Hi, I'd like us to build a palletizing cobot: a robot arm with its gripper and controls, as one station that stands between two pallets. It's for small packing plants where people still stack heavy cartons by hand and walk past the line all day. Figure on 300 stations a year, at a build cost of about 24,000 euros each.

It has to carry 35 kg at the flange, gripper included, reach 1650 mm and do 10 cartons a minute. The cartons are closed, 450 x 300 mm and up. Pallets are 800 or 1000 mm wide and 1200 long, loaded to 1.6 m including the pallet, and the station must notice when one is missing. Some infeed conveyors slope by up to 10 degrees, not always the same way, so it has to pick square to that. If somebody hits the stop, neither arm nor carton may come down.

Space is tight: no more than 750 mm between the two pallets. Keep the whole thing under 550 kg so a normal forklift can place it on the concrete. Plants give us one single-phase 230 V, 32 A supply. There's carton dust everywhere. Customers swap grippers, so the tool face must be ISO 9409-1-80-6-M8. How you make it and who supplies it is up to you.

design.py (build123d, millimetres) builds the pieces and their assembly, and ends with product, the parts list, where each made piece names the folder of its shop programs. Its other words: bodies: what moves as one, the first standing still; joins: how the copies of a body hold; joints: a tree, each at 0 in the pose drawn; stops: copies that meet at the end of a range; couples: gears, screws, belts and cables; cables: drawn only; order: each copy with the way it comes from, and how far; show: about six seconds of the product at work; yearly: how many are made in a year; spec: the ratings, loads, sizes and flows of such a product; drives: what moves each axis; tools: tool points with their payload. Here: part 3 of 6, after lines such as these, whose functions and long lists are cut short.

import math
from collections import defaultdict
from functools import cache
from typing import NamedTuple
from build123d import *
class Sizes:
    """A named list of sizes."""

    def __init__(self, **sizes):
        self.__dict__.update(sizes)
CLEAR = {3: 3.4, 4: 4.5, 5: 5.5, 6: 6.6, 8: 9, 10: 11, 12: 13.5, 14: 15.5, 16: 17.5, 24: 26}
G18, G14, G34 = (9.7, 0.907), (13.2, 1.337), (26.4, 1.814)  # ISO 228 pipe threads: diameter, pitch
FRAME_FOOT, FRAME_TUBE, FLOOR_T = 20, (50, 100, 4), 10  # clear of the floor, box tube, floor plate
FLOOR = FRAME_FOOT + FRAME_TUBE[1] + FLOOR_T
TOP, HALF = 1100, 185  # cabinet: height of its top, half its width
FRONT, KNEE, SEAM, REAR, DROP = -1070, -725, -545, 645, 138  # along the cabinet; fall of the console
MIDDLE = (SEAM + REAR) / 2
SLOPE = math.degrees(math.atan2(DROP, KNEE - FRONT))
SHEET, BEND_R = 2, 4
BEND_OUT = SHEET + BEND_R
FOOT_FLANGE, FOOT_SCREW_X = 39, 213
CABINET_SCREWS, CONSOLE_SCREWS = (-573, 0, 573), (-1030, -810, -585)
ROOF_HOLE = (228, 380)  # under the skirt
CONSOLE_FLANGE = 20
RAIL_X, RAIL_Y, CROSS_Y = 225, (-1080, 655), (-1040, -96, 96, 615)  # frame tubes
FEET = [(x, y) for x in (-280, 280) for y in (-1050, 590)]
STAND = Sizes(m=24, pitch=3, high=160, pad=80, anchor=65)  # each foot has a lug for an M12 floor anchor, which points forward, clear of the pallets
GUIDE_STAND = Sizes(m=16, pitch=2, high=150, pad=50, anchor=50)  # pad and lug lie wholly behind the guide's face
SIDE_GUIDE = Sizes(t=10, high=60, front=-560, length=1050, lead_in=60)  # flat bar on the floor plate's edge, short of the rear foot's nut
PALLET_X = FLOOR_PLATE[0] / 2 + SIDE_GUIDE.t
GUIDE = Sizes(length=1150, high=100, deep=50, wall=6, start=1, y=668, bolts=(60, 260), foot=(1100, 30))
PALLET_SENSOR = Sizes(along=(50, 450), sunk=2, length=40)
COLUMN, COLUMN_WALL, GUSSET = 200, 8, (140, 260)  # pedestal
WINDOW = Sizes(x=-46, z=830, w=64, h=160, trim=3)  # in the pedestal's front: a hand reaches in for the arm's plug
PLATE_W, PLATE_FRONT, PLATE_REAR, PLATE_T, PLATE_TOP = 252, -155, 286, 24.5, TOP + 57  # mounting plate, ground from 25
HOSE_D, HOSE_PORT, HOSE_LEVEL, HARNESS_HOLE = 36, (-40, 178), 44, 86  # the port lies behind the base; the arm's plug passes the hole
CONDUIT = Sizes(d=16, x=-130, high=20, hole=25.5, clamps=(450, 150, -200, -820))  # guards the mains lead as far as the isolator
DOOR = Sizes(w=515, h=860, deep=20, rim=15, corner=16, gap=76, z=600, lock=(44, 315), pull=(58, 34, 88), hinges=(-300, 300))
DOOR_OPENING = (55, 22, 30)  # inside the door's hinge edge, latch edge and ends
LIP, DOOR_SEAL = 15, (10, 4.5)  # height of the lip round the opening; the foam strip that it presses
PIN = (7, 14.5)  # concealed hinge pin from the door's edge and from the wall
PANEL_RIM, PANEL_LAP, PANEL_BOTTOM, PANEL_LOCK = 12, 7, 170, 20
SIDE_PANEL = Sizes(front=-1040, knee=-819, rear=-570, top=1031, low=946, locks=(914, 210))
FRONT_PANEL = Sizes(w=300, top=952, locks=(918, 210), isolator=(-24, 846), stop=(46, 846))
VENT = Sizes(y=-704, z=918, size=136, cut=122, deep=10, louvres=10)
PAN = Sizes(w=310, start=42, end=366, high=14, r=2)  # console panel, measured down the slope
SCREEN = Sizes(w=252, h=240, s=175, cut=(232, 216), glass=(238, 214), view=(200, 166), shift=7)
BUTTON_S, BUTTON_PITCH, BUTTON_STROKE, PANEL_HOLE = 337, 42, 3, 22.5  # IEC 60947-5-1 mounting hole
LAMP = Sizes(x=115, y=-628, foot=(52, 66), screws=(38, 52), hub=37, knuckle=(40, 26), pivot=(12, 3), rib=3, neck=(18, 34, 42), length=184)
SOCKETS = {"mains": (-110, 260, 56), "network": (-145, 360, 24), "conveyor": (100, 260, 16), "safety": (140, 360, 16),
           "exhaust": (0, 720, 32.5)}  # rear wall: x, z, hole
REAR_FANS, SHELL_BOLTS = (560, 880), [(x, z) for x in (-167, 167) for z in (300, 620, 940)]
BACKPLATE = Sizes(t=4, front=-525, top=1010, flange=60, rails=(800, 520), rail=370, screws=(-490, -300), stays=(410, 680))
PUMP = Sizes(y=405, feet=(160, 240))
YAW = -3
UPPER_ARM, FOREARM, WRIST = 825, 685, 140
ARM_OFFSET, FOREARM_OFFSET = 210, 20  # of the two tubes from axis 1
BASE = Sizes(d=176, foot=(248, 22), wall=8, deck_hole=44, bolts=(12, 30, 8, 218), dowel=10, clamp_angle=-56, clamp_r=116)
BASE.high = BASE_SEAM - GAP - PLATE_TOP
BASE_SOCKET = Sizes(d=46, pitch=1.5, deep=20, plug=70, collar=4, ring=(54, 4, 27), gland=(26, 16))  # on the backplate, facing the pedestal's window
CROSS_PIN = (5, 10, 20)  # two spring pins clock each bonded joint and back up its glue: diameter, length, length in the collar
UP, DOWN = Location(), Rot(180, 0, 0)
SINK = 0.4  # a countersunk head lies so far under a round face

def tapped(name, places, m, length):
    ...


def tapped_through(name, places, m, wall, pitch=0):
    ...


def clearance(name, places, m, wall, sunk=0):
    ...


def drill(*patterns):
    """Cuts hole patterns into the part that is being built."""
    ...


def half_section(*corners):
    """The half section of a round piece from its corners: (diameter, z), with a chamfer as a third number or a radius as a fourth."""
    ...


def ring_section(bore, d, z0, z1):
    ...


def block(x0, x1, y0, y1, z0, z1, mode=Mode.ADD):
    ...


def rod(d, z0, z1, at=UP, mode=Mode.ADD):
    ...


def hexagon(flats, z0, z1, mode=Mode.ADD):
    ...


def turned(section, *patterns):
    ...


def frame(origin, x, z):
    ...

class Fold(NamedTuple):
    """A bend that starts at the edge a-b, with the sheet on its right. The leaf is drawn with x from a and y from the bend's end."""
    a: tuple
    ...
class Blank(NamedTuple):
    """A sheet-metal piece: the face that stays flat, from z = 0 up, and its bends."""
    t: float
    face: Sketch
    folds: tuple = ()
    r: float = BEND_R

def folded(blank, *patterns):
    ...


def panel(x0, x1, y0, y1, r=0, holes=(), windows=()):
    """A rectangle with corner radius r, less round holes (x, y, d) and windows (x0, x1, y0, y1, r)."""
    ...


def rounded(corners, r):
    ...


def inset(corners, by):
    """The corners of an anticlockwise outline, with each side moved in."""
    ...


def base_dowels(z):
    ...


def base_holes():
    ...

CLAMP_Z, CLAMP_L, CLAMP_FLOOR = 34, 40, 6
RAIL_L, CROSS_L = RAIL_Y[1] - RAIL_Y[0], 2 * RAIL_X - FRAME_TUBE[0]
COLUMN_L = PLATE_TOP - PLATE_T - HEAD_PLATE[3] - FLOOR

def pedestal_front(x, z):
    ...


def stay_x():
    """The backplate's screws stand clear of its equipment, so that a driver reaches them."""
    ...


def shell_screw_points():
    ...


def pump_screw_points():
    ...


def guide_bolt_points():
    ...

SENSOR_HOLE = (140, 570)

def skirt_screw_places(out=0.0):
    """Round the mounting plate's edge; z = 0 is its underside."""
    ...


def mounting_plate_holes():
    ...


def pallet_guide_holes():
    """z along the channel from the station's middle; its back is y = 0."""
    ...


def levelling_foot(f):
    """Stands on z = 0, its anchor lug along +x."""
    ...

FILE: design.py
@cache
def make_guide_foot():
    return levelling_foot(GUIDE_STAND)


@cache
def make_pallet_sensor():
    """z = 0 on the guide's face; its lens lies behind that, out of the pallet's reach."""
    with BuildPart() as sensor:
        rod(18, -PALLET_SENSOR.length, -PALLET_SENSOR.sunk)
        hexagon(24, -GUIDE.wall - 4, -GUIDE.wall)
    return sensor.part


# ================================================================ cabinet: sheet steel, welded and ground
def door_span(end):
    """Hinge edge and latch edge of the front (-1) or rear (1) door, from the cabinet's middle."""
    return end * (DOOR.gap / 2 + DOOR.w), end * DOOR.gap / 2


def door_opening(end):
    hinge, latch = door_span(end)
    y0, y1 = sorted((hinge - end * DOOR_OPENING[0], latch + end * DOOR_OPENING[1]))
    return y0, y1, DOOR.z - DOOR.h / 2 + DOOR_OPENING[2], DOOR.z + DOOR.h / 2 - DOOR_OPENING[2], DOOR.corner - SHEET


HINGE_POST, HINGE_SCREW = 29, 11


def foot_fold(y0, y1, screws, hand=1):
    leaf = panel(0, y1 - y0, 0, FOOT_FLANGE, holes=[(y1 - y, FOOT_SCREW_X - HALF - BEND_R, CLEAR[8]) for y in screws])
    return Fold((y1, FLOOR + BEND_OUT), (y0, FLOOR + BEND_OUT), 90 * hand, leaf)


def cabinet_half_blank():
    """One side and half the roof; x along the cabinet from its middle, y up, z outward."""
    half, roof = (REAR - SEAM) / 2, HALF - BEND_OUT
    hinges = [(door_span(end)[0] - end * HINGE_POST, DOOR.z + z + k * HINGE_SCREW, CLEAR[4]) for end in (-1, 1) for z in DOOR.hinges for k in (-1, 1)]
    side = panel(-half, half, FLOOR + BEND_OUT, TOP - BEND_OUT, 0, hinges, [door_opening(-1), door_opening(1)])
    notch = (half - ROOF_HOLE[1] / 2, half + ROOF_HOLE[1] / 2, HALF - BEND_OUT - ROOF_HOLE[0] / 2, roof + 20, 6)
    return Blank(SHEET, side, (foot_fold(-half, half, CABINET_SCREWS), Fold((-half, TOP - BEND_OUT), (half, TOP - BEND_OUT), -90, panel(0, 2 * half, 0, roof, windows=[notch]))))


@cache
def make_cabinet_half():
    return folded(cabinet_half_blank())


def end_wall(holes=(), windows=()):
    w = HALF - SHEET
    with BuildSketch() as wall:
        add(panel(-w, w, FLOOR + 1, TOP - SHEET, 0, holes, windows))
        fillet(wall.vertices().group_by(Axis.Y)[-1], BEND_R)
    return Blank(SHEET, wall.sketch)


def rear_wall_blank():
    half = VENT.cut / 2
    return end_wall(list(SOCKETS.values()), [(-half, half, z - half, z + half, 1) for z in REAR_FANS])


def partition_blank():
    holes = [(x, z, CLEAR[6]) for x, z in SHELL_BOLTS] + [(CONDUIT.x, FLOOR + CONDUIT.high, CONDUIT.hole)]
    return end_wall(holes, [(-150, 150, 170, 1060, 20)])  # open for air and cables


@cache
def make_rear_wall():
    return folded(rear_wall_blank())


@cache
def make_partition():
    return folded(partition_blank())


CONSOLE_END, RELIEF = SEAM - 1, 0.5


def console_outline():
    """Where the bends of the console's sides start: (y, z), anticlockwise from the rear foot."""
    outer = [(CONSOLE_END + BEND_OUT, FLOOR), (CONSOLE_END + BEND_OUT, TOP), (KNEE, TOP), (FRONT, TOP - DROP), (FRONT, FLOOR)]
    return inset(outer, BEND_OUT)


def side_panel_outline():
    p = SIDE_PANEL
    return [(p.rear, PANEL_BOTTOM), (p.rear, p.top), (p.knee, p.top), (p.front, p.low), (p.front, PANEL_BOTTOM)]


def console_side_blank(hand):
    """x along the cabinet, y up, z toward +x; hand is 1 on the right."""
    foot, rear, knee, nose, toe = console_outline()
    with BuildSketch() as side:
        Polygon(foot, rear, knee, nose, toe, align=None)
        add(rounded(inset(side_panel_outline(), PANEL_LAP), 6), mode=Mode.SUBTRACT)
    folds = [foot_fold(toe[0] + 8, foot[0], CONSOLE_SCREWS, hand)]
    mitres = [0, *(BEND_R * math.tan(math.radians(angle / 2)) + RELIEF - 0.1 for angle in (90 - SLOPE, SLOPE)), 0]  # the flanges meet corner to corner
    for k, (a, b) in enumerate((((toe[0], toe[1] + 8), nose), (nose, knee), (knee, rear))):
        way = (Vector(b) - Vector(a)).normalized()
        a, b = tuple(Vector(a) + way * RELIEF * (k > 0))[:2], tuple(Vector(b) - way * RELIEF * (k < 2))[:2]
        folds.append(Fold(a, b, -90 * hand, panel(-mitres[k], math.dist(a, b) + mitres[k + 1], 0, CONSOLE_FLANGE)))
    return Blank(SHEET, side.sketch, tuple(folds))


@cache
def make_right_console_side():
    return folded(console_side_blank(1))


@cache
def make_left_console_side():
    return folded(console_side_blank(-1))


def front_panel_outline():
    w = FRONT_PANEL.w / 2
    return [(-w, PANEL_BOTTOM), (w, PANEL_BOTTOM), (w, FRONT_PANEL.top), (-w, FRONT_PANEL.top)]


def slope_frame(s=0.0, above=0.0):
    """On the console's slope, s down from its upper edge; y points up the slope."""
    return Pos(0, KNEE, TOP) * Rot(SLOPE, 0, 0) * Pos(0, -s, above)


def lamp_screw_points():
    return [(x * LAMP.screws[0] / 2, y * LAMP.screws[1] / 2) for x in (-1, 1) for y in (-1, 1)]


HOOD_START = BEND_OUT * math.tan(math.radians(SLOPE / 2))


def console_hood_blank():
    """The slope stays flat, y = 0 at its upper bend; the roof and the front are folded down from it."""
    _, rear, knee, nose, toe = console_outline()
    w, long = HALF - BEND_OUT - CONSOLE_FLANGE, math.dist(knee, nose)
    slope = panel(-w, w, -long, 0, windows=[(-135, 135, HOOD_START - PAN.end + 11, HOOD_START - PAN.start - 12, 8)])
    lamps = [(w + side * LAMP.x + x, LAMP.y + y - knee[0], CLEAR[4]) for side in (-1, 1) for x, y in lamp_screw_points()]
    roof = panel(0, 2 * w, 0, rear[0] - knee[0], holes=lamps + [(w + side * LAMP.x, LAMP.y - knee[0], 10) for side in (-1, 1)])
    gap = FRONT_PANEL.w / 2 - PANEL_LAP
    front = panel(0, 2 * w, 0, nose[1] - FLOOR - 1, windows=[(w - gap, w + gap, nose[1] - FRONT_PANEL.top + PANEL_LAP + 8, nose[1] - PANEL_BOTTOM - PANEL_LAP, 6)])
    return Blank(SHEET, slope, (Fold((-w, 0), (w, 0), -SLOPE, roof), Fold((w, -long), (-w, -long), SLOPE - 90, front)))


@cache
def make_console_hood():
    return folded(console_hood_blank())


def button_points():
    return [((k - 2) * BUTTON_PITCH, -BUTTON_S) for k in range(5)]


def console_panel_blank():
    """A shallow pan, open side down."""
    out = PAN.r + SHEET
    w, top, low, relief = PAN.w / 2 - out, -PAN.start - out, -PAN.end + out, RELIEF
    cut = (-SCREEN.cut[0] / 2, SCREEN.cut[0] / 2, -SCREEN.s - SCREEN.cut[1] / 2, -SCREEN.s + SCREEN.cut[1] / 2, 2)
    face = panel(-w, w, low, top, 0, [(x, y, PANEL_HOLE) for x, y in button_points()], [cut])
    edges = [((relief - w, top), (w - relief, top)), ((w - relief, low), (relief - w, low)), ((w, top - relief), (w, low + relief)), ((-w, low + relief), (-w, top - relief))]
    return Blank(SHEET, face, tuple(Fold(a, b, -90, panel(0, math.dist(a, b), 0, PAN.high - out)) for a, b in edges), PAN.r)


@cache
def make_console_panel():
    return folded(console_panel_blank())


# Doors and panels: a flat skin welded on a hoop of flat bar, which gives them their round corners.
LOCK_HOLE, LOCK_FLATS = 22.5, 20.2  # the usual cut-out of a quarter-turn lock
KEY_NOTCH = (3.2, 24.1)  # IEC 60947-5-1: its width, and its end from the far side of the hole


def door_outline():
    """x from the hinge edge, y from half height."""
    return [(0, -DOOR.h / 2), (DOOR.w, -DOOR.h / 2), (DOOR.w, DOOR.h / 2), (0, DOOR.h / 2)]


def door_lock_points():
    return [(DOOR.w - DOOR.lock[0], k * DOOR.lock[1]) for k in (1, -1)]


def side_lock_points():
    return [(y, z) for y in (SIDE_PANEL.front + PANEL_LOCK, SIDE_PANEL.rear - PANEL_LOCK) for z in SIDE_PANEL.locks]

def front_lock_points():
    return [(side * (FRONT_PANEL.w / 2 - PANEL_LOCK), z) for side in (-1, 1) for z in FRONT_PANEL.locks]


def skin(corners, locks, windows=(), keyed=()):
    with BuildSketch() as lock_hole:
        Circle(LOCK_HOLE / 2)
        Rectangle(2 * LOCK_HOLE, LOCK_FLATS, mode=Mode.INTERSECT)
    with BuildSketch() as face:
        add(rounded(corners, DOOR.corner))
        with Locations(*locks):
            add(lock_hole.sketch, mode=Mode.SUBTRACT)
        for x, y in keyed:
            with Locations((x, y)):
                Circle(PANEL_HOLE / 2, mode=Mode.SUBTRACT)
                Rectangle(KEY_NOTCH[0], KEY_NOTCH[1] - PANEL_HOLE / 2, align=(Align.CENTER, Align.MIN), mode=Mode.SUBTRACT)
        for x, y, w, h in windows:
            with Locations((x, y)):
                RectangleRounded(w, h, 1, mode=Mode.SUBTRACT)
    return Blank(SHEET, face.sketch)


def door_skin_blank():
    return skin(door_outline(), door_lock_points(), [(DOOR.w - DOOR.pull[0], 0, DOOR.pull[1] - 6, DOOR.pull[2] - 6)])


def side_panel_skin_blank():
    return skin(side_panel_outline(), side_lock_points(), [(VENT.y, VENT.z, VENT.cut, VENT.cut)])


def front_panel_skin_blank():
    return skin(front_panel_outline(), front_lock_points(), keyed=(FRONT_PANEL.isolator, FRONT_PANEL.stop))


RIM_GAP = 1


def rim(corners, high):
    """The ends of the bar meet in the middle of the last side."""
    with BuildPart() as hoop:
        with BuildSketch():
            add(rounded(corners, DOOR.corner))
            add(rounded(inset(corners, SHEET), DOOR.corner - SHEET), mode=Mode.SUBTRACT)
            (x0, y0), (x1, y1) = corners[-1], corners[0]
            with Locations(Pos((x0 + x1) / 2, (y0 + y1) / 2) * Rot(0, 0, math.degrees(math.atan2(y1 - y0, x1 - x0)))):
                Rectangle(RIM_GAP, 10, mode=Mode.SUBTRACT)
        extrude(amount=high / 2, both=True)
    return hoop.part


@cache
def make_door_skin():
    return folded(door_skin_blank())


@cache
def make_door_rim():
    return rim(door_outline(), DOOR.rim)


@cache
def make_side_panel_skin():
    return folded(side_panel_skin_blank())


@cache
def make_side_panel_rim():
    return rim(side_panel_outline(), PANEL_RIM)


@cache
def make_front_panel_skin():
    return folded(front_panel_skin_blank())


@cache
def make_front_panel_rim():
    return rim(front_panel_outline(), PANEL_RIM)


def door_lip_outline():
    """Welded on the wall round the opening, which it stiffens"""
    x0, x1, y = DOOR_OPENING[0] - 3, DOOR.w - DOOR_OPENING[1] + 3, DOOR.h / 2 - DOOR_OPENING[2] + 3
    return [(x0, -y), (x1, -y), (x1, y), (x0, y)]


@cache
def make_door_lip():
    return rim(door_lip_outline(), LIP)


@cache
def make_door_seal():
    """Foam strip inside the door; the lip squeezes it by a third"""
    wide, thick = DOOR_SEAL
    with BuildPart() as seal:
        with BuildSketch():
            for by, mode in (((SHEET - wide) / 2, Mode.ADD), ((SHEET + wide) / 2, Mode.SUBTRACT)):
                add(rounded(inset(door_lip_outline(), by), DOOR.corner - by), mode=mode)
        extrude(amount=-thick)
    return seal.part


LUG = Sizes(seat=0.8, t=1, length=18)


@cache
def make_earth_stud():
    return turned(half_section((0, 0), (16, 0), (16, LUG.seat), (6, LUG.seat), (6, 10, 0.5), (0, 10)))


@cache
def make_earth_lug():
    with BuildPart() as lug:
        extrude(panel(-6, 9, -6, 6, 4, [(0, 0, CLEAR[6])]), LUG.t)
        rod(5.5, 8, LUG.length, Pos(0, 0, 2.7) * Rot(0, 90, 0))
    return lug.part


def hinge_threads():
    return [tapped("screws", [Pos(HINGE_POST, k * HINGE_SCREW, 0) * DOWN for k in (-1, 1)], 4, 8)]


PIN_FRAME = Pos(PIN[0], 0, PIN[1]) * Rot(90, 0, 0)


@cache
def make_hinge_post():
    """Concealed hinge, the part on the wall"""
    with BuildPart() as post:
        rod(6.6, -16, 16, PIN_FRAME)
        block(PIN[0], HINGE_POST + 6, -16, 16, PIN[1] - 2.9, PIN[1] + 2)
        block(HINGE_POST - 6, HINGE_POST + 6, -16, 16, 0, PIN[1])
        rod(4.1, -16, 16, PIN_FRAME, Mode.SUBTRACT)
        drill(*hinge_threads())
    return post.part


@cache
def make_hinge_leaf():
    """Concealed hinge, the part that is welded to the door"""
    with BuildPart() as leaf:
        rod(4, -30, 30, PIN_FRAME)
        for side in (-1, 1):
            rod(6.6, side * 16.1, side * 32, PIN_FRAME)
            block(PIN[0], 32, side * 16.1, side * 32, PIN[1] + 0.5, DOOR.deep - SHEET)
    return leaf.part


# Panel parts: z = 0 is the outer face of the sheet, +z outward.
def lock_barrel(back):
    """Its two flats keep it from turning with the key."""
    with BuildSketch() as barrel:
        Circle(11)
        Rectangle(30, LOCK_FLATS - 0.2, mode=Mode.INTERSECT)
    extrude(barrel.sketch, -back)


DOOR_LOCK_BACK, PANEL_LOCK_BACK, TONGUE_T = DOOR.deep + SHEET, PANEL_RIM + 2 * SHEET, 3


@cache
def make_door_lock():
    with BuildPart() as lock:
        extrude(panel(-17, 17, -17, 17, 3), 4)
        lock_barrel(DOOR_LOCK_BACK)
        rod(16.1, -6, 4, mode=Mode.SUBTRACT)
        rod(12.1, -DOOR_LOCK_BACK, 0, mode=Mode.SUBTRACT)
    return lock.part


def tongue_screw():
    return [tapped("tongue", [Pos(0, 0, -DOOR_LOCK_BACK - TONGUE_T) * DOWN], 6, 8)]


@cache
def make_door_lock_core():
    with BuildPart() as core:
        rod(16, -6, 4.5)
        rod(12, -DOOR_LOCK_BACK, 0)
        block(-4, 4, -4, 4, -DOOR_LOCK_BACK - TONGUE_T, 0)
        block(-1, 1, -4.5, 4.5, 0, 5, Mode.SUBTRACT)
        drill(*tongue_screw())
    return core.part


@cache
def make_panel_lock():
    with BuildPart() as lock:
        revolve(half_section((0, 0), (30, 0), (30, 1.5), (22, 4), (0, 4)), Axis.Z)
        lock_barrel(PANEL_LOCK_BACK - 3)
        rod(8, -PANEL_LOCK_BACK - 8, 0)
        rod(5, -2, 4, mode=Mode.SUBTRACT)
    return lock.part


@cache
def make_panel_nut():
    with BuildPart() as nut:
        rod(25.5, -4, 0)
        rod(22, -4, 0, mode=Mode.SUBTRACT)
    return nut.part


@cache
def make_door_tongue():
    with BuildPart() as tongue:
        extrude(panel(-9, 34, -9, 9, 6), TONGUE_T, dir=(0, 0, -1))
        top = tongue.faces().sort_by(Axis.Z)[-1]
        chamfer(top.edges(), 4.5, 2.2, reference=top)  # the ramp that draws the door onto its seal
        block(-4, 4, -4, 4, -TONGUE_T, 0, Mode.SUBTRACT)
    return tongue.part


@cache
def make_panel_tongue():
    """It runs on the lock's threaded spindle, which draws it against the wall."""
    with BuildPart() as tongue:
        extrude(panel(-9, 25, -9, 9, 4, [(0, 0, 8)]), 6, dir=(0, 0, -1))
    return tongue.part


def snap_in(w, h, deep):
    """The body of a part that is pushed into a window, with a barb at each end."""
    block(-w / 2 + 0.2, w / 2 - 0.2, -h / 2 + 1, h / 2 - 1, -deep, 0)
    for side in (-1, 1):
        with BuildSketch(Plane.YZ) as barb:
            Polygon(*[(side * y, z) for y, z in ((h / 2 - 2, 0), (h / 2 - 0.1, 0), (h / 2 - 0.1, -SHEET), (h / 2 + 0.8, -SHEET), (h / 2 - 1, -SHEET - 6), (h / 2 - 2, -SHEET - 6))[::-side]], align=None)
        extrude(barb.sketch, w / 4, both=True)


@cache
def make_door_pull():
    _, w, h = DOOR.pull
    with BuildPart() as pull:
        extrude(panel(-w / 2, w / 2, -h / 2, h / 2, 3), 2)
        snap_in(w - 7, h - 6, 15)
        block(-w / 2 + 6, w / 2 - 6, -h / 2 + 7, h / 2 - 7, -13, 2, Mode.SUBTRACT)
    return pull.part


@cache
def make_vent_grille():
    half, pitch = VENT.size / 2, (VENT.size - 14) / VENT.louvres
    with BuildPart() as vent:
        extrude(panel(-half, half, -half, half, 3), VENT.deep)
        snap_in(VENT.cut - 1, VENT.cut, 14)
        with BuildSketch(Plane.YZ):
            for k in range(VENT.louvres):
                low = -half + 9 + k * pitch
                Polygon((low, VENT.deep), (low + 8, 1.5), (low + 12, 1.5), (low + 4.5, VENT.deep), align=None)
        extrude(amount=half - 3, both=True, mode=Mode.SUBTRACT)
        block(-56, 56, -56, 56, -14, 2, Mode.SUBTRACT)
    return vent.part


@cache
def make_fan():
    with BuildPart() as fan:
        extrude(panel(-59.5, 59.5, -59.5, 59.5, 6, [(0, 0, 112)]), 25, dir=(0, 0, -1))
        rod(42, -25, -2)
        with PolarLocations(38, 4, 45):
            with Locations((0, 0, -23.5)):
                Box(42, 5, 3)
        with PolarLocations(36, 7):
            with Locations(Pos(0, 0, -11) * Rot(35, 0, 0)):
                Box(34, 24, 1.5)
    return fan.part


@cache
def make_touch_panel():
    w, h = SCREEN.w / 2, SCREEN.h / 2
    with BuildPart() as screen:
        extrude(panel(-w, w, -h, h, 6), 4)
        snap_in(SCREEN.cut[0] - 3, SCREEN.cut[1], 40)
        extrude(Pos(0, -SCREEN.shift, 2.5) * panel(-SCREEN.glass[0] / 2 - 1, SCREEN.glass[0] / 2 + 1, -SCREEN.glass[1] / 2 - 1, SCREEN.glass[1] / 2 + 1, 4), 2, mode=Mode.SUBTRACT)
    return screen.part


@cache
def make_touch_glass():
    (w, h), (vw, vh) = SCREEN.glass, SCREEN.view
    with BuildPart() as glass:
        extrude(panel(-w / 2, w / 2, -h / 2, h / 2, 3, windows=[(-vw / 2 - 1, vw / 2 + 1, -vh / 2 - 1, vh / 2 + 1, 0)]), 1.5)
    return glass.part


@cache
def make_display():
    with BuildPart() as display:
        block(-SCREEN.view[0] / 2, SCREEN.view[0] / 2, -SCREEN.view[1] / 2, SCREEN.view[1] / 2, 0, 1.5)
    return display.part


LEGEND_T = 1.5


@cache
def make_legend_holder():
    with BuildPart() as holder:
        with BuildSketch():
            Circle(15)
            with Locations((0, 16)):
                Rectangle(30, 32)
            Circle(PANEL_HOLE / 2, mode=Mode.SUBTRACT)
        extrude(amount=LEGEND_T)
    return holder.part


@cache
def make_legend():
    with BuildPart() as legend:
        block(-12, 12, 17, 30, 0, 0.6)
    return legend.part


@cache
def make_button_body():
    """z = 0 under the bezel."""
    return turned(half_section((0, -42), (20, -42), (20, -18), (22, -18), (22, 0), (28, 0), (28, 11, 1), (23, 11), (23, 7 - BUTTON_STROKE), (10.1, 7 - BUTTON_STROKE),
                               (10.1, -14), (0, -14)))


@cache
def make_button_cap():
    return turned(half_section((0, -10), (10, -10), (10, 7), (22.8, 7), (22.8, 12, 1), (0, 12)))


@cache
def make_stop_plate():
    return turned(ring_section(PANEL_HOLE, 60, 0, LEGEND_T))


@cache
def make_stop_mushroom():
    return turned(half_section((0, -10), (10, -10), (10, 7), (22.8, 7), (22.8, 20), (40, 23), (40, 33, 0, 6), (0, 35)))


@cache
def make_isolator():
    with BuildPart() as switch:
        extrude(panel(-32, 32, -32, 32, 6), 12)
        rod(56, 12, 30)
        rod(50, 14, 30, mode=Mode.SUBTRACT)
        with Locations(Rot(0, 0, 35) * Pos(26, 0, 20)):  # for a padlock
            Box(8, 8, 8, mode=Mode.SUBTRACT)
        rod(22, -48, 0)
        block(-1.5, 1.5, 0, KEY_NOTCH[1] - PANEL_HOLE / 2 - 0.2, 0.2 - SHEET, 0)  # the key that takes the knob's torque
        rod(8.1, -30, 14, mode=Mode.SUBTRACT)
    return switch.part


ISOLATOR_BACK = 70


@cache
def make_isolator_block():
    """Its contacts, which go on from behind once the nut is tight"""
    with BuildPart() as contacts:
        block(-23, 23, -23, 23, -ISOLATOR_BACK, -22)
        rod(22, -48, -22, mode=Mode.SUBTRACT)
    return contacts.part


@cache
def make_isolator_knob():
    with BuildPart() as knob:
        rod(49.6, 14, 31)
        rod(8, -29, 14)
        extrude(Pos(0, 0, 31) * panel(-6, 6, -26, 26, 5), 14)
    return knob.part


LAMP_AXIS, LAMP_PIVOT = Pos(0, 0, LAMP.hub) * Rot(-90, 0, 0), Pos(0, 0, LAMP.hub) * Rot(0, 90, 0)


@cache
def make_lamp_foot():
    (w, long), (knuckle, wide) = LAMP.foot, LAMP.knuckle
    with BuildPart() as foot:
        extrude(panel(-w / 2, w / 2, -long / 2, long / 2, 7, [(x, y, CLEAR[4]) for x, y in lamp_screw_points()]), 5)
        with BuildSketch(Plane.YZ):
            with Locations((0, LAMP.hub)):
                Circle(knuckle / 2)
            Polygon((-20, 5), (20, 5), (10, 24), (-10, 24), align=None)
        extrude(amount=wide / 2, both=True)
        for angle, reach, high in ((0, w / 2 - 3, LAMP.hub - 8), (90, long / 2 - 3, 14), (35, w / 2 - 2, 17), (-35, w / 2 - 2, 17)):  # ribs from the plate up to the knuckle
            with BuildSketch(Plane.XZ.rotated((0, 0, angle))):
                Polygon((-reach, 5), (reach, 5), (wide / 2, high), (-wide / 2, high), align=None)
            extrude(amount=LAMP.rib / 2, both=True)
        rod(24, 0, LAMP.neck[1], LAMP_AXIS)
        with Locations(LAMP_PIVOT):  # the seam between the knuckle's halves
            add(turned(ring_section(knuckle - 1.2, knuckle + 1, -0.3, 0.3)), mode=Mode.SUBTRACT)
        for side in (-1, 1):
            rod(LAMP.pivot[0], side * (wide / 2 - LAMP.pivot[1]), side * wide, LAMP_PIVOT, Mode.SUBTRACT)
        rod(5, -wide, wide, LAMP_PIVOT, Mode.SUBTRACT)
        rod(9.6, -SHEET - 2, 0)
        rod(7, -SHEET - 2, LAMP.hub - 4, mode=Mode.SUBTRACT)
    return foot.part


@cache
def make_lamp_pivot():
    """The screw and nut that the lamp folds on."""
    seat = LAMP.knuckle[1] / 2 - LAMP.pivot[1]
    with BuildPart() as screw:
        revolve(half_section((0, -seat), (5, -seat), (5, seat), (9, seat), (9, seat + 3, 0, 1.5), (0, seat + 3)), Axis.Z)
        hexagon(8, -seat - 3, -seat)
        hexagon(3, seat + 1, seat + 3, Mode.SUBTRACT)
    return screw.part


@cache
def make_lamp_neck():
    return turned(ring_section(12, *LAMP.neck))


@cache
def make_lamp_body():
    start = LAMP.neck[2]
    return turned(half_section((0, start), (32, start, 3), (42, 92), (42, 104), (0, 104)))


@cache
def make_lamp_lens():
    return turned(half_section((0, 104), (41, 104), (41, LAMP.length, 0, 5), (0, LAMP.length)))


def wall_socket(d, front):
    with BuildPart() as piece:
        rod(d + 10, 0, front)
        rod(d - 0.5, -24, 0)
        rod(d - 6, 4, front, mode=Mode.SUBTRACT)
    return piece.part


def socket_nut(d):
    with BuildPart() as nut:
        hexagon(d + 6, -5, 0)
        rod(d - 0.5, -5, 0, mode=Mode.SUBTRACT)
    return nut.part


@cache
def make_mains_inlet():
    return wall_socket(SOCKETS["mains"][2], 40)


@cache
def make_network_socket():
    return wall_socket(SOCKETS["network"][2], 14)


@cache
def make_conveyor_socket():
    return wall_socket(SOCKETS["conveyor"][2], 14)


@cache
def make_safety_socket():
    return wall_socket(SOCKETS["safety"][2], 14)


@cache
def make_safety_socket_nut():
    return socket_nut(SOCKETS["safety"][2])


@cache
def make_mains_inlet_nut():
    return socket_nut(SOCKETS["mains"][2])


@cache
def make_network_socket_nut():
    return socket_nut(SOCKETS["network"][2])


@cache
def make_conveyor_socket_nut():
    return socket_nut(SOCKETS["conveyor"][2])


SILENCER = Sizes(d=50, length=80, tail=54)


@cache
def make_exhaust_silencer():
    """On the rear wall, with a hose tail inside; the pump's air leaves by its open end."""
    s, neck = SILENCER, SOCKETS["exhaust"][2] - 0.5
    return turned(half_section((19, -s.tail), (25, -s.tail), (28, 10 - s.tail), (26, 10 - s.tail), (26, -24), (neck, -24, 1), (neck, 0), (s.d, 0), (s.d, s.length, 3), (19, s.length)))


@cache
def make_exhaust_silencer_nut():
    return socket_nut(SOCKETS["exhaust"][2])


@cache
def make_conduit_gland():
    """Leads the mains conduit through both partitions, and grips it"""
    with BuildPart() as gland:
        rod(CONDUIT.hole - 0.5, -12, 0)
        hexagon(30, 0, 5)
        rod(29, 5, 26)
        rod(CONDUIT.d, -12, 26, mode=Mode.SUBTRACT)
    return gland.part


@cache
def make_conduit_gland_nut():
    return socket_nut(CONDUIT.hole)


# ================================================================ inside the cabinet
RAIL_MIDDLE = -322
# Screwed to the backplate: side of the plate, y and z of the middle, width, height, depth.
BOXES = {"Drive supply": [(-1, -322, 260, 340, 210, 64)], "DC contactor": [(-1, y, 450, 66, 70, 70) for y in (-400, -280)], "Controller": [(-1, -322, 650, 260, 170, 80)],
         "Brake chopper": [(-1, -410, 880, 180, 100, 60)], "Mains filter": [(1, -425, 215, 130, 70, 60)], "Earth bar": [(1, -222, 200, 170, 32, 45)],
         "Bus breaker": [(-1, -175, 450, 36, 70, 70)], "Base socket": [(-1, -255, WINDOW.z, 50, 90, 76)]}
# Clipped on a rail: rail, y of the middle, width, height, depth.
CLIPPED = {"Circuit breaker": [(0, -475, 36, 86, 70)], "Pump breaker": [(0, -420, 45, 90, 80)], "Control breaker": [(0, -365, 36, 86, 70)], "Contactor": [(0, -300, 45, 80, 85)],
           "Safety relay": [(0, -220, 45, 100, 112)], "Control supply": [(1, -450, 40, 125, 113)], "Terminal row": [(1, -300, 160, 56, 48)], "Brake supply": [(1, -182, 40, 125, 113)]}
EAR, EAR_T = 14, 4.5  # the screws end short of the backplate's far side


def ear_points(w, h):
    return [(x * (w + EAR) / 2, y * (h / 2 - 10)) for x in (-1, 1) for y in (-1, 1)]


def rail_screw_points():
    return [(RAIL_MIDDLE + k * (BACKPLATE.rail / 2 - 8), z) for z in BACKPLATE.rails for k in (-1, 1)]


def backplate_blank():
    """x along the cabinet, y up; its foot and its stay are folded toward +z."""
    b, out = BACKPLATE, BACKPLATE.t + BEND_R
    rear, low, leg = -COLUMN / 2 - out, FLOOR + out, stay_x() - out
    face = panel(b.front, rear, low, b.top, windows=[(-300, -200, 940, 980, 10)])
    foot = Fold((rear - 10, low), (b.front, low), 90, panel(0, rear - 10 - b.front, 0, b.flange, holes=[(rear - 10 - y, leg, CLEAR[8]) for y in b.screws]))
    stay = Fold((rear, b.top), (rear, low + 30), 90, panel(0, b.top - low - 30, 0, b.flange, holes=[(b.top - z, leg, CLEAR[8]) for z in b.stays]))
    return Blank(b.t, face, (foot, stay))


def backplate_holes():
    points = rail_screw_points() + [(y + u, z + v) for all_of in BOXES.values() for _, y, z, w, h, _ in all_of for u, v in ear_points(w, h)]
    return [tapped_through("equipment", [Pos(y, z, BACKPLATE.t) for y, z in points], 4, BACKPLATE.t)]


@cache
def make_backplate():
    return folded(backplate_blank(), *backplate_holes())


def equipment_box(name):
    w, h, deep = BOXES[name][0][3:]
    with BuildPart() as box:
        extrude(panel(-w / 2 - EAR, w / 2 + EAR, -h / 2, h / 2, 2, [(x, y, CLEAR[4]) for x, y in ear_points(w, h)]), EAR_T)
        block(-w / 2, w / 2, -h / 2, h / 2, 0, deep)
        block(-w / 2 + 10, w / 2 - 10, h / 2 - 14, h / 2, deep - 16, deep, Mode.SUBTRACT)  # terminal shelf
    return box.part


@cache
def make_drive_supply():
    return equipment_box("Drive supply")


@cache
def make_dc_contactor():
    return equipment_box("DC contactor")


@cache
def make_controller():
    return equipment_box("Controller")


@cache
def make_brake_chopper():
    return equipment_box("Brake chopper")


@cache
def make_mains_filter():
    return equipment_box("Mains filter")


@cache
def make_earth_bar():
    return equipment_box("Earth bar")


@cache
def make_bus_breaker():
    return equipment_box("Bus breaker")


PLUG_SEAT = Pos(-BOXES["Base socket"][0][3] / 2, 0, -WINDOW.x) * Rot(0, -90, 0)  # on the socket's housing, in line with the window


@cache
def make_base_socket():
    """The arm's one connector, in a surface-mounting housing."""
    s = BASE_SOCKET
    with BuildPart() as body:
        add(equipment_box("Base socket"))
        with Locations(PLUG_SEAT):
            add(turned(half_section((s.d, 0), (s.d, s.deep), (s.d - 6, s.deep, 1), (s.d - 6, 0))))
        with Locations(PLUG_SEAT * Pos(s.d / 2 - 3.5, 0, s.deep / 2)):
            Box(3, 4, s.deep)  # the key
    return body.part


@cache
def make_base_plug():
    """On the end of the arm's harness, whose sleeve its gland grips."""
    s, (gland, long), body = BASE_SOCKET, BASE_SOCKET.gland, BASE_SOCKET.d - 6.2
    with BuildPart() as plug:
        revolve(half_section((0, 0), (body, 0, 1), (body, s.deep), (s.d - 1, s.deep), (s.d - 1, s.deep + s.collar), (body, s.deep + s.collar), (body, s.plug - long, 4),
                             (gland, s.plug - long), (gland, s.plug, 2), (0, s.plug)), Axis.Z)
        block(s.d / 2 - 5.1, s.d / 2, -2.1, 2.1, 0, s.deep, Mode.SUBTRACT)
    return plug.part


@cache
def make_base_plug_ring():
    """Screwed on the socket by hand, it draws the plug home by its collar."""
    s, (d, start, end) = BASE_SOCKET, BASE_SOCKET.ring
    return turned(half_section((s.d, start), (d, start, 1), (d, end, 1), (s.d - 6, end), (s.d - 6, s.deep + s.collar), (s.d, s.deep + s.collar)))


@cache
def make_mounting_rail():
    """EN 60715 top-hat rail, 35 x 7.5."""
    half = [(13.5, 0), (13.5, 6.5), (17.5, 6.5), (17.5, 7.5), (12.5, 7.5), (12.5, 1)]
    with BuildPart() as rail:
        with BuildSketch(Plane.YZ):
            Polygon(*half, *[(-y, z) for y, z in reversed(half)], align=None)
        extrude(amount=BACKPLATE.rail / 2, both=True)
        drill(clearance("screws", [Pos(k * (BACKPLATE.rail / 2 - 8), 0, 1) for k in (-1, 1)], 4, 1))
    return rail.part


def rail_device(name):
    w, h, deep = CLIPPED[name][0][2:]
    with BuildPart() as device:
        block(-w / 2, w / 2, -h / 2, h / 2, 4, deep - 22)
        block(-w / 2, w / 2, -h / 2 + 16, h / 2 - 16, 4, deep)
        block(-w, w, -17.5, 17.5, 6.5, 7.5, Mode.SUBTRACT)
        block(-w, w, -16.8, 16.8, 0, 7, Mode.SUBTRACT)
    return device.part


@cache
def make_circuit_breaker():
    return rail_device("Circuit breaker")


@cache
def make_pump_breaker():
    return rail_device("Pump breaker")


@cache
def make_control_breaker():
    return rail_device("Control breaker")


@cache
def make_brake_supply():
    return rail_device("Brake supply")


@cache
def make_contactor():
    return rail_device("Contactor")


@cache
def make_safety_relay():
    return rail_device("Safety relay")


@cache
def make_control_supply():
    return rail_device("Control supply")


@cache
def make_terminal_row():
    return rail_device("Terminal row")


PUMP_PORT, PUMP_OUTLET = (0, -122, 200), (0, -33, 235)


@cache
def make_vacuum_pump():
    """Dry-running rotary-vane pump with its motor; stands on z = 0."""
    w, long = PUMP.feet
    along = Pos(0, 0, 96) * Rot(90, 0, 0)
    with BuildPart() as pump:
        extrude(panel(-w / 2 - 14, w / 2 + 14, -long / 2 - 14, long / 2 + 14, 6, [(x, y - PUMP.y, CLEAR[8]) for x, y in pump_screw_points()]), 6)
        block(-45, 45, -long / 2, long / 2, 0, 50)
        rod(140, -190, 20, along)
        block(-62, 62, -75, 10, 150, PUMP_OUTLET[2])
        block(-62, 62, -145, -20, 30, PUMP_PORT[2])
        block(-40, 40, 40, 120, 140, 190)
        for port in (PUMP_PORT, PUMP_OUTLET):
            rod(G34[0], -18, 0, Pos(*port), Mode.SUBTRACT)
    return pump.part


FILTER_H, VALVE_H = 90, 80


@cache
def make_vacuum_filter():
    """Keeps carton dust out of the pump."""
    return turned(half_section((19, -14), (G34[0], -14), (G34[0], 0), (40, 0), (76, 12), (76, FILTER_H - 12), (40, FILTER_H), (G34[0], FILTER_H), (G34[0], FILTER_H - 16), (19, FILTER_H - 16)))


@cache
def make_vacuum_valve():
    """3/2 solenoid valve: it joins the hose to the pump, or to the air."""
    with BuildPart() as valve:
        rod(G34[0], -14, 0)
        rod(56, 0, VALVE_H)
        block(0, 40, -18, 18, 22, 58)
        rod(19, -14, VALVE_H, mode=Mode.SUBTRACT)
        rod(G34[0], VALVE_H - 12, VALVE_H, mode=Mode.SUBTRACT)
    return valve.part


# ================================================================ where everything sits, and the order in which it goes together
places, bodies, joins, order = defaultdict(list), defaultdict(list, frame=[]), [], []
joints, couples, drives, stops, fasteners = [], [], [], [], {}


def xyz(v):
    return [round(c, 4) + 0.0 for c in v]


def point(at, x=0, y=0, z=0):
    return (at * Pos(x, y, z)).position


def out_of(at, sign=1):
    return xyz(Plane(at).z_dir * sign)


def put(name, at, body="frame"):
    places[name].append(at)
    bodies[body].append(f"{name}-{len(places[name])}")
    return bodies[body][-1]


def step(copies, way=None, travel=0, **more):
    return {"put": [copies] if isinstance(copies, str) else copies, **({"from": way, "travel": travel} if way else {}), **more}


def screw_in(kind, m, length, spots, body="frame", travel=0, sideways=False):
    """One step for each direction that the screws come from; sideways, they are brought in along a tube."""
    name, ways = f"{kind} screw M{m}x{length}", defaultdict(list)
    fasteners[name] = {"bought": f"{dict(Cap='ISO4762', Countersunk='ISO10642', Button='ISO7380')[kind]} M{m}x{length}"}
    if sideways:
        middle = sum((at.position for at in spots), Vector()) / len(spots)
        return [step(put(name, at, body), path=[out_of(at, travel or length + 10), xyz((at.position - middle) * 4)]) for at in spots]
    for at in spots:
        ways[tuple(out_of(at))].append(put(name, at, body))
    return [step(copies, list(way), travel or length + 20) for way, copies in ways.items()]


def sunk(at, holes):
    """Where the heads bear in a pattern of clearance holes."""
    deep = holes.counterbore[1] if holes.counterbore else SINK if holes.countersink else 0
    return [at * p * Pos(0, 0, -deep) for p in holes.places]


def join(how, one, *others):
    joins.extend([one, other, how] for other in others)


def dowel(d, at, body, tight_in):
    """It stands half out of the face at 'at'."""
    pin = put(f"Dowel {d}x{2 * d}", at * Pos(0, 0, -d), body)
    join("press", pin, tight_in)
    return pin


def cross_pins(at, holes, length, body, *through):
    steps = []
    for spot in holes.places:
        pin = put(f"Spring pin {CROSS_PIN[0]}x{length}", at * spot * Pos(0, 0, -0.2), body)
        join("press", pin, *through)
        steps.append(step(pin, out_of(at * spot), length + 10))
    return steps


ABOVE, BELOW = [0, 0, 1], [0, 0, -1]
lugs = {}


def earth(name, at, on, body="frame"):
    """A welded stud, masked from the coat, with its lug and nut. The wire leaves along +x."""
    stud, lugs[name] = put("Earth stud", at, body), at * Pos(LUG.length, 0, LUG.seat + 2.7)
    join("weld", on, stud)
    return [step(copy, out_of(at), 20) for copy in (stud, put("Earth lug", at * Pos(0, 0, LUG.seat), body), put("Nut M6", at * Pos(0, 0, LUG.seat + LUG.t), body))]


# ---------------------------------------------------------------- base frame
tube_z = FRAME_FOOT + FRAME_TUBE[1] / 2
floor_plate = put("Floor plate", Pos(0, 0, FLOOR - FLOOR_T))
rails = [put("Frame rail", frame((x, RAIL_Y[0], tube_z), (-1, 0, 0), (0, 1, 0))) for x in (-RAIL_X, RAIL_X)]
crosses = [put("Cross member", frame((-CROSS_L / 2, y, tube_z), (0, 1, 0), (1, 0, 0))) for y in CROSS_Y]
pedestal = put("Pedestal", Pos(0, 0, FLOOR))
gussets = [put("Pedestal gusset", frame((x - side * FLOOR_T / 2, side * COLUMN / 2, FLOOR), (0, side, 0), (side, 0, 0))) for side in (-1, 1) for x in (-78, 78)]
head_plate = put("Head plate", Pos(0, 0, FLOOR + COLUMN_L))
side_guides = [put("Side guide", frame((side * (PALLET_X - SIDE_GUIDE.t / 2), SIDE_GUIDE.front, FLOOR - SIDE_GUIDE.high / 2), (side, 0, 0), (0, 1, 0))) for side in (-1, 1)]
join("weld", floor_plate, *rails, *crosses, *side_guides, pedestal, *gussets)  # MAG fillets
join("weld", pedestal, head_plate, *gussets)
for rail in rails:
    join("weld", rail, *crosses)
order += [step(floor_plate), step(rails, BELOW, 120), step(crosses, BELOW, 120), step(side_guides, BELOW, 120), step(pedestal, ABOVE, 50), step(gussets, ABOVE, 1000),
          step(head_plate, ABOVE, 30)]
order += earth("frame", Pos(110, -400, FLOOR) * Rot(0, 0, 90), floor_plate)
join("press", put("Harness grommet", Pos(*SENSOR_HOLE, FLOOR)), floor_plate)
join("press", put("Window trim", Pos(0, 0, FLOOR) * pedestal_front(WINDOW.x, WINDOW.z)), pedestal)
order += [step("Harness grommet-1", ABOVE, 30), step("Window trim-1", [0, -1, 0], 30)]

guides = [frame((side * GUIDE.start, GUIDE.y, tube_z), (0, 0, -side), (side, 0, 0)) for side in (-1, 1)]
order += [step([put("Pallet guide", at) for at in guides], [0, 1, 0], 80)]
order += screw_in("Cap", 12, 30, [Pos(x, y, FLOOR) for x, y in guide_bolt_points()])
order += [step([put("Nut M12", Pos(x, y, FLOOR - FLOOR_T - GUIDE.wall) * DOWN) for x, y in guide_bolt_points()], path=[[0, 0, -20], [0, 60, 0]])]
guide_feet = [(side * (GUIDE.start + GUIDE.foot[0]), GUIDE.y + GUIDE.foot[1]) for side in (-1, 1)]
for name, size, feet, lug_way, top, wall in (("Levelling foot", STAND, FEET, -90, FLOOR, FLOOR_T), ("Guide foot", GUIDE_STAND, guide_feet, 90, FLOOR - FLOOR_T, GUIDE.wall)):
    order += [step([put(f"Nut M{size.m}", Pos(x, y, top - wall) * DOWN) for x, y in feet], path=[[0, 0, -25], [0, 60, 0]]),
              step([put(name, Pos(x, y, 0) * Rot(0, 0, lug_way)) for x, y in feet], BELOW, size.high + 10),
              step([put(f"Nut M{size.m}", Pos(x, y, top)) for x, y in feet], ABOVE, 50)]
sensors = [at * p for at in guides for p in pallet_guide_holes()[2].places]
order += [step([put("Pallet sensor", at) for at in sensors], [0, 1, 0], 60)]

# ---------------------------------------------------------------- electrics and vacuum
backplate = frame((0, 0, 0), (0, 1, 0), (1, 0, 0))
faces = {1: backplate * Pos(0, 0, BACKPLATE.t), -1: backplate}
steps = [step(put("Backplate", backplate))]
rail_copies = [put("Mounting rail", faces[1] * Pos(RAIL_MIDDLE, z)) for z in BACKPLATE.rails]
steps += [step(rail_copies, [1, 0, 0], 30), *screw_in("Button", 4, 6, [faces[1] * Pos(y, z, 1) for y, z in rail_screw_points()])]
for name, all_of in BOXES.items():
    for side, y, z, w, h, _ in all_of:
        at = faces[side] * Pos(y, z) * (UP if side > 0 else Rot(0, 180, 0))
        steps += [step(put(name, at), out_of(at), 60), *screw_in("Cap", 4, 8, [at * Pos(u, v, EAR_T) for u, v in ear_points(w, h)])]
order += [{"group": "backplate", "steps": steps}, step("@backplate", [0, -1, 0], 200)]
order += screw_in("Button", 8, 12, [Pos(stay_x(), y, FLOOR + BACKPLATE.t) for y in BACKPLATE.screws] +
                  [Pos(stay_x(), -COLUMN / 2 - BACKPLATE.t, z) * Rot(90, 0, 0) for z in BACKPLATE.stays])
for name, all_of in CLIPPED.items():
    for rail, y, *_ in all_of:
        device = put(name, faces[1] * Pos(y, BACKPLATE.rails[rail]))
        join("snap", device, rail_copies[rail])  # its own spring clip
        order += [step(device, [1, 0, 0], 130)]
pump = Pos(0, PUMP.y, FLOOR)
intake, outlet = pump * Pos(*PUMP_PORT), pump * Pos(*PUMP_OUTLET)
valve = intake * Pos(0, 0, FILTER_H)
order += [step(put("Vacuum pump", pump), ABOVE, 1100), *screw_in("Cap", 8, 16, [Pos(x, y, FLOOR + 6) for x, y in pump_screw_points()]),
          step(put("Vacuum filter", intake), ABOVE, 40), step(put("Vacuum valve", valve), ABOVE, 40), step(put("Hose tail", valve * Pos(0, 0, VALVE_H)), ABOVE, 40),
          step(put("Hose tail", outlet), ABOVE, 40)]
conduit_clamps = [Pos(CONDUIT.x, y, FLOOR) for y in CONDUIT.clamps]
order += [step([put("Conduit clamp", at) for at in conduit_clamps], ABOVE, 1100), *screw_in("Cap", 5, 16, [at * Pos(0, 0, CLAMP_FLOOR) for at in conduit_clamps], travel=50)]

# ---------------------------------------------------------------- main cabinet
halves = [put("Cabinet half", frame((side * (HALF - SHEET), MIDDLE, 0), (0, side, 0), (side, 0, 0))) for side in (1, -1)]
rear_wall = frame((0, REAR, 0), (1, 0, 0), (0, -1, 0))
walls = [put("Rear wall", rear_wall), put("Partition", frame((0, SEAM + SHEET, 0), (1, 0, 0), (0, -1, 0)))]
join("weld", halves[0], halves[1], *walls)  # TIG seams, ground flush
join("weld", halves[1], *walls)
steps = [step(halves[0]), step(halves[1], [-1, 0, 0], 50), step(walls[0], [0, 1, 0], 30), step(walls[1], [0, -1, 0], 30)]
WALL_SOCKETS = ("Mains inlet", "Network socket", "Conveyor socket", "Safety socket", "Exhaust silencer")
for name, (x, z, _) in zip(WALL_SOCKETS, SOCKETS.values()):
    at = rear_wall * Pos(x, z) * DOWN
    steps += [step(put(name, at), [0, 1, 0], 70), step(put(f"{name} nut", at * Pos(0, 0, -SHEET)), path=[[0, -70, 0], [0, 0, -z]])]

rear_fans = [rear_wall * Pos(0, z) * Rot(0, 180, 0) for z in REAR_FANS]
for at in rear_fans:
    unit = [put("Fan grille", at), put("Fan", at * Pos(0, 0, -14))]
    join("snap", unit[0], walls[0])
    steps += [step(unit, out_of(at), 60)]
steps += earth("cabinet", frame((HALF - SHEET, MIDDLE, 230), (0, -1, 0), (-1, 0, 0)), halves[0])

doors = {}
for side, half in zip((1, -1), halves):
    for end in (-1, 1):
        door = f"{'right' if side > 0 else 'left'} {'front' if end < 0 else 'rear'} door"
        wall = frame((side * HALF, MIDDLE + door_span(end)[0], DOOR.z), (0, -end, 0), (side, 0, 0))
        face, outward, inward = wall * Pos(0, 0, DOOR.deep), [side, 0, 0], [-side, 0, 0]
        door_skin, door_rim = put("Door skin", face * Pos(0, 0, -SHEET), door), put("Door rim", face * Pos(0, 0, -SHEET - DOOR.rim / 2), door)
        hinges = [(put("Hinge post", wall * Pos(0, y)), put("Hinge leaf", wall * Pos(0, y), door)) for y in DOOR.hinges]
        pull, seal = put("Door pull", face * Pos(DOOR.w - DOOR.pull[0], 0), door), put("Door seal", face * Pos(0, 0, -SHEET), door)
        lip, doors[door] = put("Door lip", wall * Pos(0, 0, LIP / 2)), wall
        join("weld", door_skin, door_rim, *[leaf for _, leaf in hinges])
        join("snap", pull, door_skin)
        join("weld", half, lip)
        join("glue", seal, door_skin)
        bench = [step(door_skin), step(door_rim, inward, 30), *[step(list(pair), inward, 30) for pair in hinges],
                 *earth(door, face * Pos(80, 0, -SHEET) * DOWN, door_skin, door), step(pull, outward, 30), step(seal, inward, 30)]
        locks = {}
        for k, (x, y) in enumerate(door_lock_points()):
            at, lock = face * Pos(x, y), f"{door} lock {k + 1}"
            housing, core, tongue_copy = put("Door lock", at, door), put("Door lock core", at, lock), put("Door tongue", at * Pos(0, 0, -DOOR_LOCK_BACK), lock)
            bench += [step([housing, core], outward, 40), step(put("Panel nut", at * Pos(0, 0, -SHEET), door), inward, 40),
                      step(tongue_copy, inward, 20), *screw_in("Cap", 6, 8, [at * tongue_screw()[0].places[0]], lock)]
            locks[lock] = 90
            joints.append({"name": lock, "type": "hinge", "on": door, "moves": lock, "at": xyz(at.position), "axis": out_of(at, -math.copysign(1, y)), "range": [0, 90], "holds_by": [housing, core]})
        joints.insert(-2, {"name": door, "type": "hinge", "on": "frame", "moves": door, "at": xyz(point(wall, PIN[0], 0, PIN[1])), "axis": [0, 0, side * end], "range": [0, 100], "after": locks})
        stops += [{"joint": door, "at": 100, "between": [door_rim, hinges[0][0]]}, {"joint": door, "at": 0, "between": [seal, lip]}]
        order += [{"group": door, "steps": bench}]
        steps += [step(lip, outward, 30), *earth(f"{door} post", wall * Pos(20, 150, -SHEET) * DOWN * Rot(0, 0, 90), half),
                  step(f"@{door}", path=[[0, end * 13, 0], [side * 60, 0, 0]]),  # slid home, its tongues pass behind the wall
                  *screw_in("Button", 4, 8, [wall * Pos(0, y, -SHEET) * p for y in DOOR.hinges for p in hinge_threads()[0].places])]
order += [{"group": "cabinet", "steps": steps}]

# ---------------------------------------------------------------- console
sides = [put("Right console side", frame((HALF - SHEET, 0, 0), (0, 1, 0), (1, 0, 0))), put("Left console side", frame((-HALF, 0, 0), (0, 1, 0), (1, 0, 0)))]

hood, pan = put("Console hood", slope_frame(HOOD_START, -SHEET)), put("Console panel", slope_frame(0, PAN.high - SHEET))
bulkhead = put("Partition", frame((0, SEAM, 0), (1, 0, 0), (0, -1, 0)))
join("weld", hood, *sides, pan)  # TIG seams, ground flush
join("weld", bulkhead, hood, *sides)
desk, desk_way = slope_frame(0, PAN.high), out_of(slope_frame())
steps = [step(hood), step(sides[0], [1, 0, 0], 50), step(sides[1], [-1, 0, 0], 50), step(pan, desk_way, 30), step(bulkhead, [0, 1, 0], 30),
         *earth("console", frame((HALF - SHEET, -700, 155), (0, 1, 0), (-1, 0, 0)), sides[0])]
screen = desk * Pos(0, -SCREEN.s)
touch = [put("Touch panel", screen), put("Touch glass", screen * Pos(0, -SCREEN.shift, 2.5)), put("Display", screen * Pos(0, -SCREEN.shift, 2.5))]
join("snap", touch[0], pan)
join("glue", touch[0], *touch[1:])  # bonded by its maker
steps += [step(touch, desk_way, 60)]


def push_button(name, at, holder, fixed, cap, latches=False):
    """Holder or plate and button from the front, nut from behind."""
    raised, way = at * Pos(0, 0, LEGEND_T), out_of(at)
    plate, body, top = put(holder, at), put(fixed, raised), put(cap, raised, name)
    joints.append({"name": name, "type": "slide", "on": "frame", "moves": name, "at": xyz(at.position), "axis": out_of(at, -1), "range": [0, BUTTON_STROKE],
                   "holds_by": [body, top] if latches else "hand"})
    return plate, [step(plate, way, 20), step([body, top], way, 60), step(put("Panel nut", at * Pos(0, 0, -SHEET)), out_of(at, -1), 60)]


buttons = list(zip([desk * Pos(x, y) for x, y in button_points()], ("Green", "Green", "Amber", "Blue", "Green")))
for k, (at, colour) in enumerate(buttons):
    legend_holder, more = push_button(f"button {k + 1}", at, "Legend holder", "Release switch" if colour == "Blue" else "Button body", f"{colour} button cap")
    legend = put("Legend", at * Pos(0, 0, LEGEND_T))
    join("glue", legend_holder, legend)
    steps += [*more, step(legend, desk_way, 20)]
for x in (-LAMP.x, LAMP.x):
    at = Pos(x, LAMP.y, TOP)
    lamp = [put("Lamp foot", at), put("Lamp pivot", at * LAMP_PIVOT), *[put(f"Lamp {name}", at * LAMP_AXIS) for name in ("neck", "body", "lens")]]
    steps += [step(lamp, ABOVE, 30), *screw_in("Button", 4, 12, [at * Pos(u, v, 5) for u, v in lamp_screw_points()]),
              step([put("Nut M4", at * Pos(u, v, -SHEET) * DOWN) for u, v in lamp_screw_points()], path=[[0, 0, -80], [0, 150, 0]])]


def locked_panel(name, kind, face, side, lock_points, middle, fittings):
    """A panel that four screw-action locks hold on the console. face is its skin's place, and side is 1 if the skin's +z looks outward."""
    flip = UP if side > 0 else Rot(0, 180, 0)
    outer = lambda x, y: face * Pos(x, y, SHEET * (side > 0)) * flip
    outward, inward = out_of(face, side), out_of(face, -side)
    panel_skin = put(f"{kind} skin", face)
    panel_rim = put(f"{kind} rim", face * Pos(0, 0, -PANEL_RIM / 2 if side > 0 else SHEET + PANEL_RIM / 2))
    join("weld", panel_skin, panel_rim)
    bench, tongues = [step(panel_skin), step(panel_rim, inward, 30), *earth(name, outer(middle, 400) * Pos(0, 0, -SHEET) * DOWN * Rot(0, 0, 90), panel_skin),
                      *fittings(outer, panel_skin)], []
    for x, y in lock_points:
        at = outer(x, y) * Rot(0, 0, 0 if side * (x - middle) > 0 else 180)
        lock, tongue_copy = put("Panel lock", at), put("Panel tongue", at * Pos(0, 0, -PANEL_LOCK_BACK))
        bench += [step(lock, outward, 30), step(put("Panel nut", at * Pos(0, 0, -SHEET)), inward, 30)]
        tongues.append(step(tongue_copy, path=[[50 * c for c in inward], [0, 0, -900]]))
    order.append({"group": name, "steps": bench})
    return [step(f"@{name}", outward, 80), *tongues]


def vent(with_fan):
    def fittings(outer, panel_skin):
        at = outer(VENT.y, VENT.z)
        unit = [put("Fan grille", at), put("Fan", at * Pos(0, 0, -14))] if with_fan else [put("Vent grille", at)]
        join("snap", unit[0], panel_skin)
        return [step(unit, out_of(at), 60)]
    return fittings


def switches(outer, panel_skin):
    at = outer(*FRONT_PANEL.isolator)
    isolator, knob = put("Isolator", at), put("Isolator knob", at, "isolator")
    joints.append({"name": "isolator", "type": "hinge", "on": "frame", "moves": "isolator", "at": xyz(at.position), "axis": out_of(at), "range": [0, 90], "holds_by": [isolator, knob]})
    return [step([isolator, knob], out_of(at), 60), step(put("Panel nut", at * Pos(0, 0, -SHEET)), out_of(at, -1), 60),
            step(put("Isolator block", at), out_of(at, -1), 60), *push_button("emergency stop", outer(*FRONT_PANEL.stop), "Stop plate", "Stop switch", "Stop mushroom", latches=True)[1]]


for side in (1, -1):
    face = frame((HALF + PANEL_RIM if side > 0 else -HALF - PANEL_RIM - SHEET, 0, 0), (0, 1, 0), (1, 0, 0))
    steps += locked_panel(f"{'right' if side > 0 else 'left'} panel", "Side panel", face, side, side_lock_points(), VENT.y, vent(side > 0))
steps += locked_panel("front panel", "Front panel", frame((0, FRONT - PANEL_RIM, 0), (1, 0, 0), (0, -1, 0)), 1, front_lock_points(), 0, switches)
order += [{"group": "console", "steps": steps}]
steps = [step("@cabinet"), step("@console", [0, -1, 0], 30)]
for x, z in SHELL_BOLTS:
    at, out = Pos(x, SEAM - SHEET, z) * Rot(90, 0, 0), [[-x / 2, 0, 0], [0, 0, -1000]]
    steps += [step(screw_in("Cap", 6, 12, [at])[0]["put"], path=[[0, -30, 0], *out]), step(put("Nut M6", at * Pos(0, 0, -2 * SHEET) * DOWN), path=[[0, 30, 0], *out])]
gland = Pos(CONDUIT.x, SEAM - SHEET, FLOOR + CONDUIT.high) * Rot(90, 0, 0)
steps += [step(put("Conduit gland", gland), path=[[0, -30, 0], [0, 0, -100]]), step(put("Conduit gland nut", gland * Pos(0, 0, -2 * SHEET)), path=[[0, 30, 0], [0, 0, -100]])]
order += [{"group": "shell", "steps": steps}, step("@shell", ABOVE, 1050)]
order += screw_in("Button", 8, 10, [Pos(x, y, FLOOR + SHEET) for x, y in shell_screw_points()])

# ---------------------------------------------------------------- mounting plate and base
plate, base = Pos(0, 0, PLATE_TOP - PLATE_T), Pos(0, 0, PLATE_TOP)
hose_elbow = base * Pos(*HOSE_PORT) * Rot(0, 0, 10)
order += [{"group": "plate", "steps": [step(put("Mounting plate", plate)), step(put("Hose elbow", hose_elbow), ABOVE, 20), step(put("Hose tail", plate * Pos(*HOSE_PORT) * DOWN), BELOW, 20)]},
          step(put("Pleated skirt", plate), ABOVE, 80), step("@plate", ABOVE, 60),
          *screw_in("Countersunk", 12, 40, sunk(plate, mounting_plate_holes()[0])), *screw_in("Button", 4, 8, [plate * p for p in skirt_screw_places(2)])]
round_hole, far_hole = (base * p for p in base_dowels(0))
pins = [dowel(BASE.dowel, round_hole, "frame", "Mounting plate-1"), put("Diamond pin", far_hole)]
join("press", pins[1], "Mounting plate-1")
clamp = base * base_holes()[2].places[0]
order += [step(pins, ABOVE, 30)]

# ---------------------------------------------------------------- the six joints
ARM = Rot(0, 0, YAW)
X_FOREARM = -FOREARM_OFFSET
X_WRIST = X_FOREARM - WRIST
